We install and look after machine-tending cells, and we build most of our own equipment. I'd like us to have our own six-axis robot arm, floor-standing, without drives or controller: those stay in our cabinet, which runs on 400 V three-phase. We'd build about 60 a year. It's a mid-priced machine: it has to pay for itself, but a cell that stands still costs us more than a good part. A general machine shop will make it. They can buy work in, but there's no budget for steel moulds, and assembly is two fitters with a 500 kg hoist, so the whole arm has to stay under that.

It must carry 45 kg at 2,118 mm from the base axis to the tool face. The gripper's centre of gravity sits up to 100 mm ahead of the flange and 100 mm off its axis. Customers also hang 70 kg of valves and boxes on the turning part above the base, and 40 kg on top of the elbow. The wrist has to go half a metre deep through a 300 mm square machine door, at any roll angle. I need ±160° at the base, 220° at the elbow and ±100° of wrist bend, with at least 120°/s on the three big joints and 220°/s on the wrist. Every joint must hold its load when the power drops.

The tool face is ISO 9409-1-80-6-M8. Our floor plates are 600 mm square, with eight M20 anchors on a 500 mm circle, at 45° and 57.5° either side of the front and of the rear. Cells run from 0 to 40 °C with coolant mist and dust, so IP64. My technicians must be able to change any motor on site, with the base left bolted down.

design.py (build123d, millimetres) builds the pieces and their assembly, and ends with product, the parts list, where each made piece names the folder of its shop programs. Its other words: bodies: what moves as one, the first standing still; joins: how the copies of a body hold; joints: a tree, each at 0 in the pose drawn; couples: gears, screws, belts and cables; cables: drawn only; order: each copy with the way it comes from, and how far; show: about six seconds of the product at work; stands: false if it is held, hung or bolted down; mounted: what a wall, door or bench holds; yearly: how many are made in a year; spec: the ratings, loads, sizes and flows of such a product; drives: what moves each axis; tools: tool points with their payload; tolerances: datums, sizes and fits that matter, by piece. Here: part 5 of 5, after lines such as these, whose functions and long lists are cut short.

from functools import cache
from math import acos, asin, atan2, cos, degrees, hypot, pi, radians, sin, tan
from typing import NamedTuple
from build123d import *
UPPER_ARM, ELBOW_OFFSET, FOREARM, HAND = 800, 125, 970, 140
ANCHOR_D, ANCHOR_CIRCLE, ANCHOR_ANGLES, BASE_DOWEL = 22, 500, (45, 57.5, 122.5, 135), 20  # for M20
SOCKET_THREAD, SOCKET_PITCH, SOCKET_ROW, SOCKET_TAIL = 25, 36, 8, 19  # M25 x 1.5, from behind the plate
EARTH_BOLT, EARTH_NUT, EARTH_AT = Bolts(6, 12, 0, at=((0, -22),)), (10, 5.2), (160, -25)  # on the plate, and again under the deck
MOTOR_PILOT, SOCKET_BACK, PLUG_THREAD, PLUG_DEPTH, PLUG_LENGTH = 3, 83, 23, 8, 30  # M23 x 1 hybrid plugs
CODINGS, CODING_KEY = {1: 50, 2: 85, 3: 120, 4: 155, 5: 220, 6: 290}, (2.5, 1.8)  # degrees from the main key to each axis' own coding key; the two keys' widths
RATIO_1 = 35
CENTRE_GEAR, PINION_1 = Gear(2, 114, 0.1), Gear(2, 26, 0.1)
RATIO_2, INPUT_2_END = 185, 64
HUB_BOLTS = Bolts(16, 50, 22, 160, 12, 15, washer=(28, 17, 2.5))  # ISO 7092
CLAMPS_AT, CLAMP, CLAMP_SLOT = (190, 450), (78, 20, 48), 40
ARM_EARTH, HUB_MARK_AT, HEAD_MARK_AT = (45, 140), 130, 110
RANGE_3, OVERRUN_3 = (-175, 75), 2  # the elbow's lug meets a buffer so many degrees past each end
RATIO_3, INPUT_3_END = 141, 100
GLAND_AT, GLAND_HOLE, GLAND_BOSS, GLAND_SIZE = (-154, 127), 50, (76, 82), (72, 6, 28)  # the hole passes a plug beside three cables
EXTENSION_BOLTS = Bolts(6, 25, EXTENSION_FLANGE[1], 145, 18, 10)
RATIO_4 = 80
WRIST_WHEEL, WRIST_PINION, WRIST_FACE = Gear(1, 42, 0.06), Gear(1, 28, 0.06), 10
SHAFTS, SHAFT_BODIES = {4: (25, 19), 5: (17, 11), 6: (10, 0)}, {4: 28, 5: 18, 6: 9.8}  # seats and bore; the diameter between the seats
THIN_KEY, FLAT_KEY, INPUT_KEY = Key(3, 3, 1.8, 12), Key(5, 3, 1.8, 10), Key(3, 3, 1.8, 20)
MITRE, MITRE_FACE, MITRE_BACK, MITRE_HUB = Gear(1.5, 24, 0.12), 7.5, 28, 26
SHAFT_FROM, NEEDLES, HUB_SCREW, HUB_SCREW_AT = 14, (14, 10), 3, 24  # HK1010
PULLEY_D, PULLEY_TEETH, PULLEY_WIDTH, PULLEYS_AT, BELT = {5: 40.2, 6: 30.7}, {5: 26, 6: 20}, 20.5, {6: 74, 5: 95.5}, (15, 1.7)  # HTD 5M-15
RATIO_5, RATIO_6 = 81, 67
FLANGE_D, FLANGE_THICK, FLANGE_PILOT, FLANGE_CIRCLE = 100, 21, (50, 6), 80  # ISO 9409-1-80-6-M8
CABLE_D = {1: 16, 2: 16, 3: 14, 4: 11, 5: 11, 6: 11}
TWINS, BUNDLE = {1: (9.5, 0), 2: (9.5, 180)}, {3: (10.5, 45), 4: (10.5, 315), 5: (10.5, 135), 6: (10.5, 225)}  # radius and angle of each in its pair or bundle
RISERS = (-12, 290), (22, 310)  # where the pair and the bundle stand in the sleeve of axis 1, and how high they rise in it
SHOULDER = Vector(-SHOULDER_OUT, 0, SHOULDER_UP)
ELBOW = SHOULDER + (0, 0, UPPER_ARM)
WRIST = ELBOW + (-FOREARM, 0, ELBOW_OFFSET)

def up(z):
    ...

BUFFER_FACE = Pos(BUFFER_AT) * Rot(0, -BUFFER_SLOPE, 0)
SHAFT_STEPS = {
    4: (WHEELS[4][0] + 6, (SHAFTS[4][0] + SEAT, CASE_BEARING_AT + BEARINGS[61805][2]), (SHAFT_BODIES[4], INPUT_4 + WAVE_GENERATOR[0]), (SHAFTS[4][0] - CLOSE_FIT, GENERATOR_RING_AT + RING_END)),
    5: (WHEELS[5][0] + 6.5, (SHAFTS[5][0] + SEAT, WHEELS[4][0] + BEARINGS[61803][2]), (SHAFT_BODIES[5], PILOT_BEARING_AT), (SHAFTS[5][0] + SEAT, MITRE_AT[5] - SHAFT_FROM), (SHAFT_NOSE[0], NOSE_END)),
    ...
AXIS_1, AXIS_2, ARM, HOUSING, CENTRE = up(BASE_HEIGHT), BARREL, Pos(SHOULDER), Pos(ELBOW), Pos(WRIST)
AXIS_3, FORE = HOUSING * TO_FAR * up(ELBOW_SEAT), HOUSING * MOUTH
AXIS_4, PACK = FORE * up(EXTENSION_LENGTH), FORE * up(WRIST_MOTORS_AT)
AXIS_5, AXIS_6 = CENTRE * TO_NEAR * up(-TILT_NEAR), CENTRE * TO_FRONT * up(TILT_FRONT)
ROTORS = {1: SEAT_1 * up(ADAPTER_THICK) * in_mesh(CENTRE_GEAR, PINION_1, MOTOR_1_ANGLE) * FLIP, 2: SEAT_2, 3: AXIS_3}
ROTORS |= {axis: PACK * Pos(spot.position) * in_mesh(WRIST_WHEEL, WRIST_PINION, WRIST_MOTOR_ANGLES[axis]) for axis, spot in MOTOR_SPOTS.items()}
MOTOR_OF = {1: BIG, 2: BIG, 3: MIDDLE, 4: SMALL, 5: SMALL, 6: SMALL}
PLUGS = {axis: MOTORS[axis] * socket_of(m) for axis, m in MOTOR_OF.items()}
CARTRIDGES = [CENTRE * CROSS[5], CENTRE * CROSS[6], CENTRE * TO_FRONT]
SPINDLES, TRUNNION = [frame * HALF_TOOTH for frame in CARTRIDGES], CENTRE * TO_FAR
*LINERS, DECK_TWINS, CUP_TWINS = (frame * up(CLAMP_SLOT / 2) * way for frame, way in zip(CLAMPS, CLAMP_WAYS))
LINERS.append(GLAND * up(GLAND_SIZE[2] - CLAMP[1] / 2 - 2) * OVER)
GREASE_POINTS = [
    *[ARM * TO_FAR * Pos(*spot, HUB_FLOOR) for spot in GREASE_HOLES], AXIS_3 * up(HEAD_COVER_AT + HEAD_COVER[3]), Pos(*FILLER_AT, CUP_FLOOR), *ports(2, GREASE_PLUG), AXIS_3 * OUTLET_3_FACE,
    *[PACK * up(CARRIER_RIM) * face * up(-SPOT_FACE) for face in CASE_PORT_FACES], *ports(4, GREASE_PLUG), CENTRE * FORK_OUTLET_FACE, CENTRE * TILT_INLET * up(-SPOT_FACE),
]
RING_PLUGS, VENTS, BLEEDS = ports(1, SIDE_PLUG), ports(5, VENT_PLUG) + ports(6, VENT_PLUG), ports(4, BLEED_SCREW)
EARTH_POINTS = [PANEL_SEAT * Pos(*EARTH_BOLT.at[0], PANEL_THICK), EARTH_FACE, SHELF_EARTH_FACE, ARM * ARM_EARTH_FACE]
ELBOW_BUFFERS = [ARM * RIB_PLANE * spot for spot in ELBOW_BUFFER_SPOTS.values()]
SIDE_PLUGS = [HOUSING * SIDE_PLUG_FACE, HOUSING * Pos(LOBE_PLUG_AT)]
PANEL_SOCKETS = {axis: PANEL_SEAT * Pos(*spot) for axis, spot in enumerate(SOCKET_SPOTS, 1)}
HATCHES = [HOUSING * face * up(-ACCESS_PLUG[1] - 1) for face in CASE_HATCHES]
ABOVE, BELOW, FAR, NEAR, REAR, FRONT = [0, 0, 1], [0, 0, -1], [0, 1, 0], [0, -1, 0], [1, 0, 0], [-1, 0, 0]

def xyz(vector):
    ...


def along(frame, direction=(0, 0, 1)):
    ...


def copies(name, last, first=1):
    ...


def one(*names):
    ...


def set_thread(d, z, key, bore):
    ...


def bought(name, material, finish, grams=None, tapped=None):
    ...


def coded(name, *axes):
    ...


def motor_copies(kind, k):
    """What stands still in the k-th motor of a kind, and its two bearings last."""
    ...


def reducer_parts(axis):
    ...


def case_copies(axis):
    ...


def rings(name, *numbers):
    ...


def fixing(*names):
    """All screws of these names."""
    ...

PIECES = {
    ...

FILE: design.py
    "Mitre gear": bought("hardened mitre gear, module 1.5, 24 teeth, bore 10", "steel C45", "steel", 75, set_thread(MITRE_HUB, HUB_SCREW_AT, THIN_KEY, 10)),
    "Hollow mitre gear": bought("hardened mitre gear, module 1.5, 24 teeth, bore 17", "steel C45", "steel", 58, set_thread(MITRE_HUB, HUB_SCREW_AT, FLAT_KEY, 17)),
    "Pulley": bought("timing pulley HTD 20-5M-15, bore 10", "steel C45", "steel", 87, set_thread(PULLEY_D[6], PULLEY_WIDTH / 2, THIN_KEY, 10)),
    "Large pulley": bought("timing pulley HTD 26-5M-15, bore 10", "steel C45", "steel", 163, set_thread(PULLEY_D[5], PULLEY_WIDTH / 2, THIN_KEY, 10)),
    "Flanged pulley": bought("flanged timing pulley HTD 26-5M-15, bore 10", "steel C45", "steel", 160, set_thread(PULLEY_D[5], PULLEY_WIDTH / 2, THIN_KEY, 10)),
    "Hollow pulley": bought("flanged timing pulley HTD 20-5M-15, bore 20", "steel C45", "steel", 58),
    "Axis 5 belt": bought("high-torque timing belt 480-5M-15, working pull 420 N", "rubber CR", "black rubber", 28),
    "Axis 6 belt": bought("timing belt HTD 360-5M-15", "rubber CR", "black rubber", 20),
}

BODIES = {
    "base": [
        *one("Base", "Connector gasket", "Connector plate", "Axis 1 carrier", "Cable sleeve", "Sleeve hood", "Sleeve O-ring", "Earth nut", "Twin liner"), "Clamp liner-4",
        *coded("Panel socket", *CODINGS), *copies("Earth screw", 2), *copies("Hose clamp", 5, 4), *copies("Clamp screw", 10, 7), *fixing("Panel", "Base", "Sleeve"),
    ],
    "carousel": [
        *one("Carousel", "Ring O-ring", "Sleeve seal", "Axis 1 adapter", "Barrel strip", "Hose holder", "Stop block", "Buffer", "Rear buffer", "Hose clamp", "Clamp liner"), *copies("Adapter O-ring", 2),
        *one("Backplate", "Backplate O-ring", "Spigot O-ring", "Axis 2 adapter", "Motor O-ring", "Barrel O-ring"), *copies("Grease plug", 5, 4), *copies("Ring plug", 4), *copies("Stop dowel", 2),
        *case_copies(1), *case_copies(2), *motor_copies("Main", 1), *motor_copies("Main", 2), *coded("Motor plug", 1, 2), *copies("Main motor screw", 8), *copies("Clamp screw", 2),
        "Hose clamp-6", "Twin liner-2", "Earth screw-3", *copies("Clamp screw", 12, 11), *fixing("Ring", "Axis 1 adapter", "Strip", "Holder", "Stop", "Backplate", "Axis 2 adapter", "Barrel"),
    ],
    "centre gear": one("Axis 1 input", "Centre gear") + fixing("Gear"),
    "rotor 1": one("Main motor rotor", "Axis 1 pinion", "Pinion screw"),
    "rotor 2": ["Main motor rotor-2", "Axis 2 input-1", "Axis 2 input screw-1"],
    "upper arm": [
        *one("Upper arm", "Axis 2 carrier", "Hub O-ring", "Hub cover", "Core plug", "Head O-ring", "Head cover"), *case_copies(3), "Earth screw-4", *copies("Elbow buffer", 2),
        *copies("Grease plug", 3), *copies("Hub washer", HUB_BOLTS.count), *copies("Hose clamp", 3, 2), *copies("Clamp liner", 3, 2), *copies("Clamp screw", 6, 3), *fixing("Hub", "Hub cover", "Head", "Head cover"),
    ],
    "elbow": [
        *one("Elbow housing", "Axis 3 carrier", "Carrier O-ring", "Carrier dowel", "Axis 3 adapter", "Gland", "Rear gasket", "Rear cover", "Hoop", "Hoop clamp", "Motor carrier", "Case O-ring"),
        *one("Carrier bearing outer", "Gear case", "Case bearing outer", "Case ring", "Case dowel", "Stub bearing outer", "Case seal", "Extension tube", "Collar O-ring", "Axis 4 input seal"), *case_copies(4), "Adapter O-ring-3", "Clamp liner-5",
        *motor_copies("Elbow", 1), *motor_copies("Wrist", 1), *motor_copies("Wrist", 2)[:-2], *motor_copies("Wrist", 3)[:-2], *coded("Motor plug", 3, *SHAFTS), *copies("Wrist motor screw", 12),
        *copies("Wrist motor O-ring", 3), *copies("Grease plug", 9, 6), *copies("Access plug", 5, 4), *copies("Bleed screw", 2), *copies("Side plug", 2), *copies("Thread cap", 4),
        *fixing("Carrier", "Axis 3 adapter", "Elbow motor", "Gland", "Rear", "Hoop", "Pack", "Extension", "Collar"),
    ],
    "rotor 3": one("Elbow motor rotor", "Axis 3 input", "Axis 3 input screw"),
    **{f"rotor {axis}": [f"Wrist motor rotor-{axis - 3}", f"Axis {axis} pinion-1", f"Wrist pinion screw-{axis - 3}", *one("Pinion stub", "Stub bearing inner") * (axis == 4)] for axis in SHAFTS},
    **{f"roll share {axis}": motor_copies("Wrist", axis - 3)[-2:] for axis in (5, 6)},
    "shaft 4": one("Axis 4 shaft", "Axis 4 wheel", "Axis 4 wave generator", "Case spacer", "Case bearing inner", "Wheel bearing outer") + copies("Generator ring", 2) + copies("Tube key", 2),
    "shaft 5": one("Axis 5 shaft", "Axis 5 wheel", "Hollow mitre gear", "Tube spacer", "Wheel bearing inner", "Pilot bearing inner", "Thin bearing outer") + ["Mitre screw-5", "Needle bearing-2", *copies("Tube key", 4, 3)],
    "shaft 6": one("Axis 6 shaft", "Axis 6 wheel", "Carrier bearing inner", "Thin bearing inner", "Nose bearing inner", "End ring") + ["Mitre gear-4", "Mitre screw-4", *copies("Shaft key", 2), *copies("Shaft ring", 2)],
    "fork": [
        *one("Fork", "Axis 4 output", "Wrist pilot", "Pilot bearing outer", "Fork O-ring", "Fork dowel", "Dark access plug", "Nose bearing outer", "Nose spacer", "Nose cap", "Tilt bearing inner", "Axis 5 carrier"),
        *one("Trunnion", "Trunnion O-ring", "Trunnion bearing outer", "Trunnion seal", "Hollow bearing outer", "Long cartridge", "Cartridge"),
        *one("Axis 5 belt", "Axis 6 belt", "Belt gasket", "Belt cover", "Tail bearing outer", "Tail cap", "Tail O-ring", "Near cap", "Mark plate"), "Grease plug-10", *copies("Access plug", 3), *copies("Pull dowel", 3), *copies("Fork washer", 4),
        *[c for name in ("Cartridge bearing outer", "Pulley bearing outer", "Cartridge seal", "Cartridge O-ring", "Top cap", "Cap O-ring", "Cover dowel") for c in copies(name, 2)],
        *[c for part in ("stud", "roller", "washer", "screw") for c in copies(f"Idler {part}", 2)],
        *copies("Near washer", 6), *copies("Cartridge screw", 4), *copies("Cartridge screw", 8, 7), *fixing("Fork", "Belt cover", "Tail", "Near", "Mark"),
    ],
    "cross 5": one("Long cross shaft", "Mitre gear", "Large pulley", "Mitre screw", "Pulley screw", "Cross spacer", "Cartridge bearing inner", "Pulley bearing inner") + copies("Cross key", 2),
    "cross 6": ["Short cross shaft-1", "Mitre gear-2", "Pulley-1", "Mitre screw-2", "Pulley screw-2", "Cross spacer-2", "Cartridge bearing inner-2", "Pulley bearing inner-2", *copies("Cross key", 4, 3)],
    "input 5": one("Tilt shaft", "Axis 5 input", "Flanged pulley", "Input key", "Tilt key", "Tail bearing inner") + ["Pulley screw-3", "End ring-2"],
    "hollow 6": [
        *one("Hollow shaft", "Hollow pulley", "Pulley ring", "Needle bearing", "Needle seal", "Hollow spacer", "Trunnion bearing inner", "Hollow bearing inner"),
        "Hollow mitre gear-2", "Mitre screw-6", *copies("Hollow key", 2),
    ],
    "tilt": [
        *one("Tilt body", "Tilt bearing outer", "Tilt ring", "Tilt seal", "Side O-ring", "Front O-ring"), *case_copies(5), *case_copies(6), "Cartridge-2", "Cartridge bearing outer-3", "Pulley bearing outer-3",
        "Grease plug-11", *copies("Thread cap", 6, 5), *copies("Cartridge screw", 6, 5), *fixing("Side", "Front"),
    ],
    "input 6": ["Short cross shaft-2", "Mitre gear-3", "Mitre screw-3", "Cross spacer-3", "Axis 6 input-1", "Cartridge bearing inner-3", "Pulley bearing inner-3", *copies("Cross key", 6, 5)],
    "flange": one("Tool flange", "Axis 6 carrier", "Flange dowel", "Flange cap", "Flange O-ring") + fixing("Flange"),
}

# Each shaft has one bearing that is pressed at both rings, or shut in by shoulders and rings; one ring of each other bearing slides
PRESSED = {
    "Cable sleeve-1": ["Sleeve hood-1"],
    "Carousel-1": ["Sleeve seal-1", *copies("Stop dowel", 2)],
    "Upper arm-1": ["Core plug-1"],
    "Elbow housing-1": copies("Access plug", 5, 4),
    "Axis 3 carrier-1": ["Carrier dowel-1"],
    "Gear case-1": one("Case bearing outer", "Case seal", "Case dowel"),
    "Pinion stub-1": one("Axis 4 pinion", "Stub bearing inner"),
    "Axis 4 case-1": ["Axis 4 input seal-1"],
    "Axis 4 output-1": ["Fork dowel-1"],
    "Axis 4 shaft-1": one("Axis 4 wheel", "Case bearing inner") + copies("Tube key", 2),
    "Axis 5 shaft-1": one("Axis 5 wheel", "Wheel bearing inner", "Pilot bearing inner", "Hollow mitre gear") + ["Needle bearing-2", *copies("Tube key", 4, 3)],
    "Axis 6 shaft-1": one("Axis 6 wheel", "Carrier bearing inner", "Thin bearing inner", "Nose bearing inner") + copies("Shaft key", 2),
    "Wrist pilot-1": one("Pilot bearing outer", "Axis 4 output"),
    "Fork-1": one("Near cap", "Dark access plug") + copies("Access plug", 3) + copies("Cover dowel", 2),
    **{f"Cap O-ring-{k}": ["Fork-1", f"Top cap-{k}"] for k in (1, 2)},
    "Long cartridge-1": one("Cartridge bearing outer", "Cartridge seal"),
    "Cartridge-1": ["Cartridge bearing outer-2", "Cartridge seal-2"],
    "Cartridge-2": ["Cartridge bearing outer-3"],
    "Trunnion-1": one("Trunnion bearing outer", "Trunnion seal"),
    "Tilt body-1": one("Tilt bearing outer", "Tilt seal"),
    "Axis 5 carrier-1": copies("Pull dowel", 3),
    "Axis 6 carrier-1": ["Flange dowel-1"],
    "Flange O-ring-1": one("Tool flange", "Flange cap"),
    **{BODIES[body][0]: [c for c in BODIES[body][1:] if not any(word in c for word in ("screw", " input", "spacer", " ring", "Tail"))] for body in ("cross 5", "cross 6", "hollow 6", "input 5", "input 6")},
}
GLUED = {"Stop block-1": ["Buffer-1"], "Upper arm-1": copies("Elbow buffer", 2), "Fork-1": ["Nose cap-1"], "Tilt shaft-1": ["Tail bearing inner-1"]}
CLAMPED = {f"Hose clamp-{k}": [liner] for k, liner in enumerate(copies("Clamp liner", 4) + copies("Twin liner", 2), 1)} | {"Gland-1": ["Clamp liner-5"]}


def hinge(name, on, frame, moves=None, axis=None, span=None):
    return {"name": name, "type": "hinge", "on": on, "moves": moves or name, "at": xyz(frame.position), "axis": axis or along(frame)} | ({"range": span} if span else {})


JOINTS = [
    hinge("A1", "base", AXIS_1, "carousel", ABOVE, [-180, 180]),
    hinge("A2", "carousel", ARM, "upper arm", NEAR, [-90, 135]),
    hinge("A3", "upper arm", HOUSING, "elbow", NEAR, list(RANGE_3)),
    hinge("A4", "elbow", AXIS_4, "fork", FRONT, [-180, 180]),
    hinge("A5", "fork", CENTRE, "tilt", NEAR, [-120, 120]),
    hinge("A6", "tilt", AXIS_6, "flange", FRONT, [-360, 360]),
    hinge("centre gear", "carousel", AXIS_1), hinge("rotor 1", "carousel", ROTORS[1], axis=ABOVE),
    hinge("rotor 2", "carousel", ROTORS[2], axis=NEAR), hinge("rotor 3", "elbow", ROTORS[3], axis=NEAR),
    hinge("rotor 4", "elbow", ROTORS[4]),
    # The wrist is a differential: rotors 5 and 6 have one hinge each, but turn by their own axis' share and by a share of the forearm's roll
    *[joint for axis in (5, 6) for joint in (hinge(f"roll share {axis}", "elbow", ROTORS[axis]), hinge(f"rotor {axis}", f"roll share {axis}", ROTORS[axis]))],
    hinge("shaft 4", "elbow", PACK), hinge("shaft 5", "fork", PACK), hinge("shaft 6", "fork", PACK),
    hinge("cross 5", "fork", CARTRIDGES[0]), hinge("cross 6", "fork", CARTRIDGES[1]),
    hinge("input 5", "fork", TRUNNION), hinge("hollow 6", "tilt", TRUNNION), hinge("input 6", "tilt", CARTRIDGES[2]),
]


def couple(follows, drive, ratio, *between, **more):
    return {"follows": follows, "drive": drive, "ratio": ratio, "between": list(between), **more}


STAGE_1, WRIST_STAGE = CENTRE_GEAR.teeth / PINION_1.teeth, WRIST_WHEEL.teeth / WRIST_PINION.teeth
COUPLES = [
    couple("centre gear", "A1", -RATIO_1, "Axis 1 input-1", "Axis 1 carrier-1", unit=True),
    couple("rotor 1", "centre gear", -STAGE_1, "Axis 1 pinion-1", "Centre gear-1"),
    couple("rotor 2", "A2", RATIO_2, "Axis 2 input-1", "Axis 2 carrier-1", unit=True),
    couple("rotor 3", "A3", RATIO_3, "Axis 3 input-1", "Axis 3 carrier-1", unit=True),
    couple("shaft 4", "A4", -RATIO_4, "Axis 4 wave generator-1", "Axis 4 output-1", unit=True),
    couple("input 5", "A5", RATIO_5, "Axis 5 input-1", "Axis 5 case-1", unit=True),
    {"follows": "cross 5", "drive": "input 5", "between": ["Large pulley-1", "Flanged pulley-1"], "belt": "Axis 5 belt-1"},
    couple("shaft 5", "cross 5", 1, "Hollow mitre gear-1", "Mitre gear-1"),
    couple("input 6", "A6", RATIO_6, "Axis 6 input-1", "Axis 6 carrier-1", unit=True),
    couple("hollow 6", "input 6", -1, "Hollow mitre gear-2", "Mitre gear-3"),
    # Bending the wrist also rolls the flange, by the angle over RATIO_6; the controller makes up for it
    {"follows": "cross 6", "drive": "hollow 6", "between": ["Pulley-1", "Hollow pulley-1"], "belt": "Axis 6 belt-1"},
    couple("shaft 6", "cross 6", 1, "Mitre gear-4", "Mitre gear-2"),
    *[couple(f"rotor {axis}", f"shaft {axis}", -WRIST_STAGE, f"Axis {axis} pinion-1", f"Axis {axis} wheel-1") for axis in SHAFTS],
    *[couple(f"roll share {axis}", "A4", -WRIST_STAGE, f"Axis {axis} pinion-1", f"Axis {axis} wheel-1") for axis in (5, 6)],
]


def drive(joint, kind, k, rated, peak, speed):
    return {"joint": joint, "by": [f"{kind} motor stator-{k}", f"{kind} motor rotor-{k}"], "rated": rated, "peak": peak, "speed": speed, "brake": True}


# The speeds are top speeds, which the motors reach on 400 V; they give their rated torque up to 2,400 rpm, those of the wrist up to 3,000
DRIVES = [
    drive("A1", "Main", 1, 2200, 4000, 150),
    drive("A2", "Main", 2, 2600, 6000, 140),
    drive("A3", "Elbow", 1, 1100, 2500, 160),
    drive("A4", "Wrist", 1, 165, 500, 250),
    drive("A5", "Wrist", 2, 165, 500, 250) | {"with": "A4"},
    drive("A6", "Wrist", 3, 110, 245, 350) | {"with": "A4"},  # and a little with A5
]


def put(names, way=None, travel=60):
    return {"put": [names] if isinstance(names, str) else names} | ({"from": way, "travel": travel} if way else {})


def group(name, first, *steps):
    return {"group": name, "steps": [put(first), *steps]}


def motor_unit(kind, k):
    return motor_copies(kind, k) + [f"{kind} motor rotor-{k}"]


def reducer_unit(axis):
    return case_copies(axis) + one(*reducer_parts(axis)[1:3])


def radial(frame):
    return along(frame, (1, 0, 0))


def cartridge_group(k, sleeve, shaft, pulley=None):
    """A bevel shaft in its two bearings, with its keys and mitre gear; in the fork it also has its seals and a pulley."""
    out, back, across = along(CARTRIDGES[k - 1]), along(CARTRIDGES[k - 1], BELOW), radial(SPINDLES[k - 1])
    seals = [put(f"Cartridge seal-{k}", out), put(f"Cartridge O-ring-{k}", back)] if pulley else []
    return group(
        f"cartridge {k}", sleeve, put(rings("Cartridge", k), back, 20), put(shaft, out, 100), put(rings("Pulley", k), out), *seals,
        put(f"Cross spacer-{k}", back, 30), put(copies("Cross key", 2 * k, 2 * k - 1), across, 40), put(f"Mitre gear-{k}", back, 30), put(f"Mitre screw-{k}", across, 40),
        *([put(pulley, out), put(f"Pulley screw-{k}", across, 40)] if pulley else []),
    )


def plugs(name, frames, first=1, travel=30):
    """Each goes in along its own axis."""
    return [put(f"{name}-{k}", along(frame), travel) for k, frame in enumerate(frames, first)]


def grease_plugs(first, last, travel=30):
    return plugs("Grease plug", GREASE_POINTS[first - 1:last], first, travel)


SHAFT_LENGTH = SHAFT_STEPS[6][-1][1]
ORDER = [
    # Axis 1: the reducer goes under the carousel, and both go on the base
    group(
        "reducer 1", reducer_unit(1), *plugs("Ring plug", RING_PLUGS), put("Centre gear-1", ABOVE), put(fixing("Gear"), ABOVE),
        put("Sleeve O-ring-1", BELOW), put("Cable sleeve-1", BELOW, 170), put(fixing("Sleeve"), BELOW), put("Ring O-ring-1", ABOVE),
    ),
    group(
        "turret", "Carousel-1", put("Sleeve seal-1", BELOW), put("@reducer 1", BELOW, 80), put(fixing("Ring"), BELOW, 140),
        {"put": ["Sleeve hood-1"], "path": [[0, 0, 20], [40, 0, 0], [0, 0, 400]]},
    ),
    group("panel", "Connector plate-1", put(coded("Panel socket", *CODINGS), FRONT), put("Earth screw-1", REAR), put("Earth nut-1", FRONT)),
    put("Base-1"), put("@turret", ABOVE), put(fixing("Base") + ["Earth screw-2", "Clamp liner-4", "Twin liner-1"], BELOW, 230),
    put(copies("Hose clamp", 5, 4), BELOW, 230), put(copies("Clamp screw", 10, 7), BELOW, 230), put(["Grease plug-4", "Earth screw-3"], ABOVE, 420),
    put("Connector gasket-1", REAR), put("@panel", REAR), put(fixing("Panel"), REAR),
    put(["Clamp liner-1", "Twin liner-2"], ABOVE, 420), put(["Hose clamp-1", "Hose clamp-6"], ABOVE, 420), put(copies("Clamp screw", 2) + copies("Clamp screw", 12, 11), ABOVE, 420),
    group(
        "motor 1", motor_unit("Main", 1), put("Adapter O-ring-2", BELOW, 80), put("Axis 1 adapter-1", BELOW, 80), put(copies("Main motor screw", 4), BELOW), put("Axis 1 pinion-1", BELOW),
        put("Pinion screw-1", radial(ROTORS[1]), 120), put("Adapter O-ring-1", BELOW), put("Motor plug A1-1", along(PLUGS[1])),
    ),
    put("@motor 1", ABOVE, 440), put(fixing("Axis 1 adapter"), ABOVE, 420),
    # Axis 2: the motor goes in, and comes out, through the barrel's mouth
    group("backplate", "Backplate-1", put(one("Backplate O-ring", "Spigot O-ring"), NEAR)),
    put("@backplate", FAR, 320), put(fixing("Backplate"), FAR, 320),
    group("motor 2", motor_unit("Main", 2), put("Motor O-ring-1", FAR, 80), put("Axis 2 adapter-1", FAR, 80), put(copies("Main motor screw", 8, 5), FAR), put("Motor plug A2-1", along(PLUGS[2]))),
    put("@motor 2", NEAR, 360), put(fixing("Axis 2 adapter"), NEAR, 320),
    group("reducer 2", reducer_unit(2), put("Barrel O-ring-1", NEAR), put("Hub O-ring-1", FAR), *grease_plugs(5, 5)),
    put("@reducer 2", FAR, 300), put(fixing("Barrel", "Axis 2 input"), FAR, 320),
    put("Barrel strip-1", ABOVE), put(fixing("Strip"), ABOVE), put("Hose holder-1", REAR), put(fixing("Holder"), REAR),
    put(copies("Stop dowel", 2) + ["Rear buffer-1"], ABOVE, 420), put("Stop block-1", ABOVE, 420), put(fixing("Stop"), ABOVE, 420), put("Buffer-1", along(BUFFER_FACE)),
    group("upper arm", "Upper arm-1", *plugs("Elbow buffer", ELBOW_BUFFERS)),
    put("@upper arm", FAR, 200), put(copies("Hub washer", HUB_BOLTS.count), FAR, 200), put(fixing("Hub") + copies("Grease plug", 2), FAR, 200),
    put(one("Hub cover", "Core plug") + ["Earth screw-4", *copies("Clamp liner", 3, 2)], FAR), put(copies("Hose clamp", 3, 2), FAR), put(fixing("Hub cover") + copies("Clamp screw", 6, 3), FAR, 80),
    # The wrist's motors, spur gears and coaxial shafts, on the extension tube
    group("shaft 6", "Axis 6 shaft-1", put("Shaft ring-1", REAR), put(rings("Thin", 1), REAR), put("Shaft key-1", radial(PACK), 20), put("Axis 6 wheel-1", REAR), put(rings("Carrier", 1), REAR)),
    group("shaft 5", "Axis 5 shaft-1", put("Needle bearing-2", FRONT), put(rings("Wheel", 1), REAR), put("Tube key-3", radial(PACK), 20), put("Axis 5 wheel-1", REAR)),
    group("pinion 4", "Axis 4 pinion-1", put("Pinion stub-1", FRONT), put(rings("Stub", 1), FRONT)),
    group(
        "carrier", "Motor carrier-1", put("Case O-ring-1", FRONT), put(copies("Wrist motor O-ring", 3), REAR), *[put(motor_unit("Wrist", k), REAR) for k in (1, 2, 3)],
        put(copies("Wrist motor screw", 12), FRONT), put(coded("Motor plug", *SHAFTS), REAR), put("@pinion 4", FRONT), put(one("Axis 5 pinion", "Axis 6 pinion"), FRONT),
        *[put(f"Wrist pinion screw-{axis - 3}", radial(ROTORS[axis]), 12) for axis in SHAFTS],
    ),

    group(
        "pack", "Gear case-1", put(rings("Case", 1), REAR, 80), put(one("Case ring", "Case dowel"), REAR, 80), put("Case seal-1", FRONT), *grease_plugs(7, 8), put("Axis 4 shaft-1", FRONT),
        put("Case spacer-1", REAR, 80), put("Generator ring-2", REAR, 80), {"put": ["Tube key-1"], "path": [along(PACK, (10, 0, 0)), along(PACK, (0, 0, -80))]}, put("Axis 4 wheel-1", REAR, 80),
        put("@shaft 5", REAR, SHAFT_LENGTH), put("@shaft 6", REAR, SHAFT_LENGTH), put("@carrier", REAR, 80),
        put("Tube key-2", radial(PACK), 80), put("Extension tube-1", FRONT, SHAFT_LENGTH), put(fixing("Pack"), REAR, 300),
    ),
    # The wrist
    group(
        "reducer 4", reducer_unit(4), put(one("Collar O-ring", "Axis 4 input seal"), REAR), *grease_plugs(9, 9),
        put("Fork dowel-1", FRONT), put("Fork O-ring-1", FRONT),
    ),
    cartridge_group(1, "Long cartridge-1", "Long cross shaft-1", "Large pulley-1"), cartridge_group(2, "Cartridge-1", "Short cross shaft-1", "Pulley-1"), cartridge_group(3, "Cartridge-2", "Short cross shaft-2"),
    group(
        "trunnion", "Trunnion-1", put("Trunnion O-ring-1", NEAR), put(rings("Trunnion", 1), NEAR, 20), put("Hollow shaft-1", FAR, 80), put(one("Trunnion seal", "Needle bearing"), FAR),
        put(rings("Hollow", 1), FAR), put("Needle seal-1", FAR), put("Hollow spacer-1", NEAR, 30),
        put(copies("Hollow key", 2), REAR, 40), put("Hollow mitre gear-2", NEAR, 30), put("Hollow pulley-1", FAR), put("Pulley ring-1", FAR), put("Mitre screw-6", REAR, 40),
    ),
    group("tilt shaft", "Tilt shaft-1", put("Input key-1", REAR, 20)),
    group("reducer 5", reducer_unit(5), put("Side O-ring-1", FAR), *plugs("Thread cap", VENTS[:1], 5)),
    group("reducer 6", reducer_unit(6), put("Front O-ring-1", REAR), *plugs("Thread cap", VENTS[1:], 6), put("Flange dowel-1", FRONT)),
    group("tail cap", "Tail cap-1", put("Tail O-ring-1", NEAR, 20)),
    group("flange cap", "Flange cap-1", put("Flange O-ring-1", REAR, 20)),
    group(
        "tilt", "Tilt body-1", *grease_plugs(11, 11), put(rings("Tilt", 1), NEAR, 120), put("Tilt ring-1", NEAR, 120), put("Tilt seal-1", FAR), put("@cartridge 3", FRONT, 100), put(copies("Cartridge screw", 6, 5), FRONT),
        put("@reducer 6", FRONT), put(fixing("Front"), FRONT), put("Tool flange-1", FRONT), put(fixing("Flange"), FRONT), put("@flange cap", FRONT),
        put("@reducer 5", NEAR), put(fixing("Side"), NEAR),
    ),
    *[group(f"cap {k}", f"Top cap-{k}", put(f"Cap O-ring-{k}", BELOW, 20)) for k in (1, 2)],
    # The forearm is built on the bench; motor 3 goes in, and comes out, through its recess
    group("adapter 3", "Axis 3 adapter-1", *grease_plugs(6, 6)),
    group(
        "forearm", "Elbow housing-1", put("@adapter 3", FAR), put(fixing("Axis 3 adapter"), FAR), put("Adapter O-ring-3", NEAR, 220),
        put(motor_unit("Elbow", 1), NEAR, 220), put(fixing("Elbow motor"), NEAR, 220),
        {"put": ["Motor plug A3-1"], "path": [along(PLUGS[3], (0, 0, 25)), [160, 0, 0]]}, *plugs("Side plug", SIDE_PLUGS), put("Gland-1", FAR), put(fixing("Gland") + ["Clamp liner-5"], FAR),
        put(copies("Thread cap", 2), NEAR), put(copies("Thread cap", 4, 3), FAR),
        put("@pack", FRONT, 320), *plugs("Access plug", HATCHES, 4),
        *[{"put": [c], "path": [[-EXTENSION_BOLTS.length - 0.5, 0, 0], along(FORE * spot, (30, 0, 0))]} for c, spot in zip(fixing("Extension"), EXTENSION_BOLTS.spots().local_locations)],
        put("@reducer 4", FRONT, 220), put(fixing("Collar"), FRONT, 240), *plugs("Bleed screw", BLEEDS),
        # A sleeve pushes the wave generator's ring down the reducer's bore, before the pilot closes it
        put("Generator ring-1", FRONT, 190), put("Wrist pilot-1", FRONT, 140), put(rings("Pilot", 1), FRONT, 120),
        put("Tube spacer-1", FRONT, 120), put("Tube key-4", radial(PACK), 80), put("Hollow mitre gear-1", FRONT, 120), put("Shaft ring-2", FRONT, 80), put("Shaft key-2", radial(PACK), 80),
        put("Mitre gear-4", FRONT, 80), put(copies("Mitre screw", 5, 4), radial(PACK), 80),
        put("Fork-1", FRONT, 140), put(copies("Fork washer", 4) + ["Nose spacer-1"], FRONT, 280), put(fixing("Fork") + rings("Nose", 1), FRONT, 280), put("End ring-1", FRONT, 200),
        put(one("Nose cap", "Dark access plug") + ["Grease plug-10", *copies("Access plug", 3)], FRONT, 200),
        put("@cartridge 1", FAR, 130), put("@cartridge 2", FAR, 130), put(copies("Cartridge screw", 4), FAR, 80),
        put("@tilt", FRONT, 140), put(copies("Near washer", 6), NEAR), put(fixing("Near"), NEAR),
        put("@tilt shaft", FAR, 180), put("@trunnion", FAR, 130), put(copies("Cartridge screw", 8, 7), FAR, 80),
        # The near screws, still hand-tight, take the push of the dowels off the reducer's bearings; they are tightened once the dowels are in
        put(copies("Pull dowel", 3), NEAR), put(one("Near cap", "Mark plate"), NEAR), put(fixing("Mark"), NEAR),
        {"put": ["Tilt key-1"], "path": [[10, 0, 0], [0, 40, 0]]}, put("Flanged pulley-1", FAR), {"put": ["Pulley screw-3"], "path": [[20, 0, 0], [0, 40, 0]]},
        # Each slack belt is hooked over its flanged pulley and slid onto the plain one; then its idler is turned against it and clamped
        {"put": ["Axis 6 belt-1"], "in_place": "wound"}, put(["Idler stud-2", "Idler roller-2"], FAR), {"put": ["Axis 5 belt-1"], "in_place": "wound"}, put(one("Idler stud", "Idler roller"), FAR),
        put(copies("Idler washer", 2), FAR), put(copies("Idler screw", 2), FAR),
        put(copies("Cover dowel", 2), FAR), put("Belt gasket-1", FAR), put("Belt cover-1", FAR), put(fixing("Belt cover") + rings("Tail", 1), FAR), put("End ring-2", FAR),
        put("@tail cap", FAR), put(fixing("Tail"), FAR), put("@cap 1", ABOVE), put("@cap 2", ABOVE),
        put("Rear gasket-1", REAR), put("Rear cover-1", REAR), put(fixing("Rear"), REAR), put("Hoop-1", NEAR, 100), put("Hoop clamp-1", REAR), put(fixing("Hoop"), REAR),
    ),
    # Axis 3: the reducer is screwed to the upper arm before the forearm hangs on it
    group("reducer 3", reducer_unit(3), put(one("Carrier dowel", "Carrier O-ring"), NEAR), put("Head O-ring-1", FAR)),
    put("@reducer 3", FAR, 160), put(fixing("Head"), FAR, 120), put("@forearm", NEAR, 420), put(fixing("Carrier", "Axis 3 input"), FAR, 190),
    put("Head cover-1", FAR, 80), put(fixing("Head cover") + ["Grease plug-3"], FAR, 120),
    # Last, each gear room is filled at its inlet with its outlet open, and each encoder is set with its joint on the zero marks
]

# Rails, all fused in the customer's cabinet and led through the six panel sockets; its stop button drops the drives' torque and the brake supply:
#   400 V three-phase from one servo drive an axis: motors 1 and 2 take 13 A (30 A peak), motor 3 7.5 A (17 A), motors 4 to 6 2 A (5.5 A) each.
#   24 V from each drive's brake output: brakes 1 and 2 take 1.1 A, brake 3 0.8 A, brakes 4 to 6 0.4 A each.
#   12 V, 0.15 A from each drive's feedback input: the encoder, which also reads the winding's temperature sensor.
# Cable n runs from panel socket An to motor plug An, both with coding n, so that no lead mates with another axis.
# It holds three phases and earth (4, 4, 2.5, 0.75, 0.75 and 0.75 mm2), a brake pair and an encoder pair.
# The earth core ends on the motor's housing, and so earths its link; leads of their own join the plate to the base and the carousel to the upper arm, on screws whose seats are left bare.
# The cables are rated for 360 degrees of twist a metre. Between two clamps they cross each joint on its axis, in a free loop of 650 or more,
# which is laid untwisted at the middle of the range and twists under 250 degrees a metre at its ends
def gripped(body, liner):
    return [(body, liner * up(s * CLAMP[1] / 2)) for s in (-1, 1)]


def loop(body, liner, *places):
    """The frames of a bundle, through a liner and on without twisting through places (body, point, heading)."""
    frames = gripped(body, liner)
    for body, at, heading in places:
        last, heading = Plane(frames[-1][1]), Vector(heading).normalized()
        across = last.x_dir - (last.z_dir + heading) * (last.x_dir.dot(heading) / (1 + last.z_dir.dot(heading)))
        frames.append((body, Location(Plane(at, across, heading))))
    return frames


def round_the_base(y, top):
    """Down along the wall, in to the middle, and up the sleeve at y."""
    s = y / abs(y)
    turns = ((-40, 150 * s, 120), (-1, 0, -0.4)), ((-140, 80 * s, 70), (0, -s, -0.4)), ((-80, 22 * s, 35), REAR), ((0, y, 125), ABOVE)
    return [*[("base", at, heading) for at, heading in turns], ("carousel", (0, y, top), ABOVE)]


TWIN_WAY = loop("base", DECK_TWINS, *round_the_base(*RISERS[0])) + gripped("carousel", CUP_TWINS)
HOSE = [
    *loop("base", LINERS[3], *round_the_base(*RISERS[1]), ("carousel", (-15, 90, 380), (-0.3, 1, 0))),
    *loop("carousel", LINERS[0], ("carousel", (-85, 420, 425), (-0.6, 0, 0.8)), ("upper arm", SHOULDER + (0, 330, 0), NEAR)),
    *gripped("upper arm", LINERS[1]),
    *loop(
        "upper arm", LINERS[2], ("upper arm", ELBOW + (0, 350, -95), ABOVE), ("elbow", ELBOW + (0, 272, 0), NEAR),
        ("elbow", ELBOW + (-95, 204, 38), (GLAND_AT[0], 0, GLAND_AT[1])),
    ),
    *gripped("elbow", LINERS[4]),
]
# In the elbow, the wrist motors' cables lie in a service loop, so that their pack can be drawn out of the mouth and unplugged
LOOP_END, LOOP_HALF, LOOP_LEVELS = 50, 36, {4: 180, 5: 156, 6: 168}
SERVICE_LOOP = (-LOOP_END, LOOP_HALF, REAR), (LOOP_END, LOOP_HALF, REAR), (LOOP_END + LOOP_HALF, 0, NEAR), (LOOP_END, -LOOP_HALF, FRONT), (-LOOP_END, -LOOP_HALF, FRONT)
TAILS = {
    1: [((-40, -195, 350), (-1, -1, 0.7)), ((-5, -200, 450), (1, 0.7, 0))],
    2: [((-135, -110, 350), FAR), ((-60, -60, 390), (0.9, -0.8, 1)), ((PLUGS[2] * up(PLUG_LENGTH + 40)).position, along(PLUGS[2], BELOW))],
    3: [(ELBOW + (-95, 15, 120), REAR), (ELBOW + (15, -17, 145), REAR)],
    **{axis: [(ELBOW + (x, y, z), heading) for x, y, heading in SERVICE_LOOP] for axis, z in LOOP_LEVELS.items()},
}


def cable(axis):
    """From its socket, round the base, up the sleeve of axis 1, and on to its motor."""
    frames, (r, angle) = (TWIN_WAY, TWINS[axis]) if axis in TWINS else (HOSE, BUNDLE[axis])
    way = [("base", (PANEL_SOCKETS[axis] * up(-SOCKET_TAIL)).position, FRONT)]
    way += [(body, (frame * Rot(0, 0, angle) * Pos(r, 0)).position, along(frame)) for body, frame in frames]
    way += [(frames[-1][0], at, heading) for at, heading in [*TAILS[axis], ((PLUGS[axis] * up(PLUG_LENGTH)).position, along(PLUGS[axis], BELOW))]]
    return {"d": CABLE_D[axis], "finish": "black rubber", "through": [[body, xyz(at), xyz(Vector(heading).normalized())] for body, at, heading in way]}


def earth_lead(*way):
    return {"d": 5, "finish": "#9ab832 plastic", "through": [[body, xyz(at), xyz(Vector(heading).normalized())] for body, at, heading in way]}


EARTH_ENDS = [(EARTH_POINTS[0] * up(-EARTH_BOLT.length)).position, *[(frame * up(EARTH_BOLT.d)).position for frame in EARTH_POINTS[1:]]]
EARTH_LEADS = [
    earth_lead(("base", EARTH_ENDS[0], FRONT), ("base", EARTH_ENDS[1], ABOVE)),
    earth_lead(
        ("carousel", EARTH_ENDS[2], ABOVE), ("carousel", (10, 250, 365), FAR), ("carousel", (-55, 430, 430), (-0.6, 0, 0.8)),
        ("upper arm", SHOULDER + (30, 335, 0), NEAR), ("upper arm", SHOULDER + (ARM_EARTH[0], 285, 90), ABOVE), ("upper arm", EARTH_ENDS[3], NEAR),
    ),
]

product = {
    "name": "Six-axis industrial robot arm, 45 kg, 2,118 mm",
    "yearly": 60,
    "pieces": PIECES,
    "bodies": BODIES,
    "joins": [[piece, seat, how] for how, seats in (("press", PRESSED), ("glue", GLUED), ("clamp", CLAMPED)) for seat, pieces in seats.items() for piece in pieces],
    "joints": JOINTS,
    "couples": COUPLES,
    "drives": DRIVES,
    "tools": [{"on": "Tool flange-1", "at": xyz(WRIST - (HAND, 0, 0)), "payload_kg": 45}],
    "cables": [cable(axis) for axis in MOTOR_OF] + EARTH_LEADS,
    "order": ORDER,
    "tolerances": {"together": [["Carousel", "Stop block"]]},  # the stop's two dowel holes are reamed with the block screwed to its shelf
    "show": [
        {"move": {"A1": -50, "A2": 35, "A3": 5, "A5": 50}, "seconds": 1.3},
        {"move": {"A2": 52, "A3": 0, "A5": 38, "A6": 90}, "seconds": 0.7},
        {"move": {"A2": 10, "A3": -15, "A5": 95}, "seconds": 0.9},
        {"move": {"A1": 75, "A2": 30, "A3": -20, "A4": 90, "A5": -75, "A6": -180}, "seconds": 1.7},
        {"move": {"A1": 0, "A2": 0, "A3": 0, "A4": 0, "A5": 0, "A6": 0}, "seconds": 1.4},
    ],
    "stands": False,
    "mounted": ["Base-1"],
    # IP64 is that of the gear rooms, the belt room, the motors and the plugs; the base and the elbow's hollow are open, and drain
    "spec": {"grams": 417000, "volts": 400, "ip": 64, "mates": [["Tool flange-1", f"PCD {FLANGE_CIRCLE}"], ["Base-1", f"PCD {ANCHOR_CIRCLE}"]]},
}
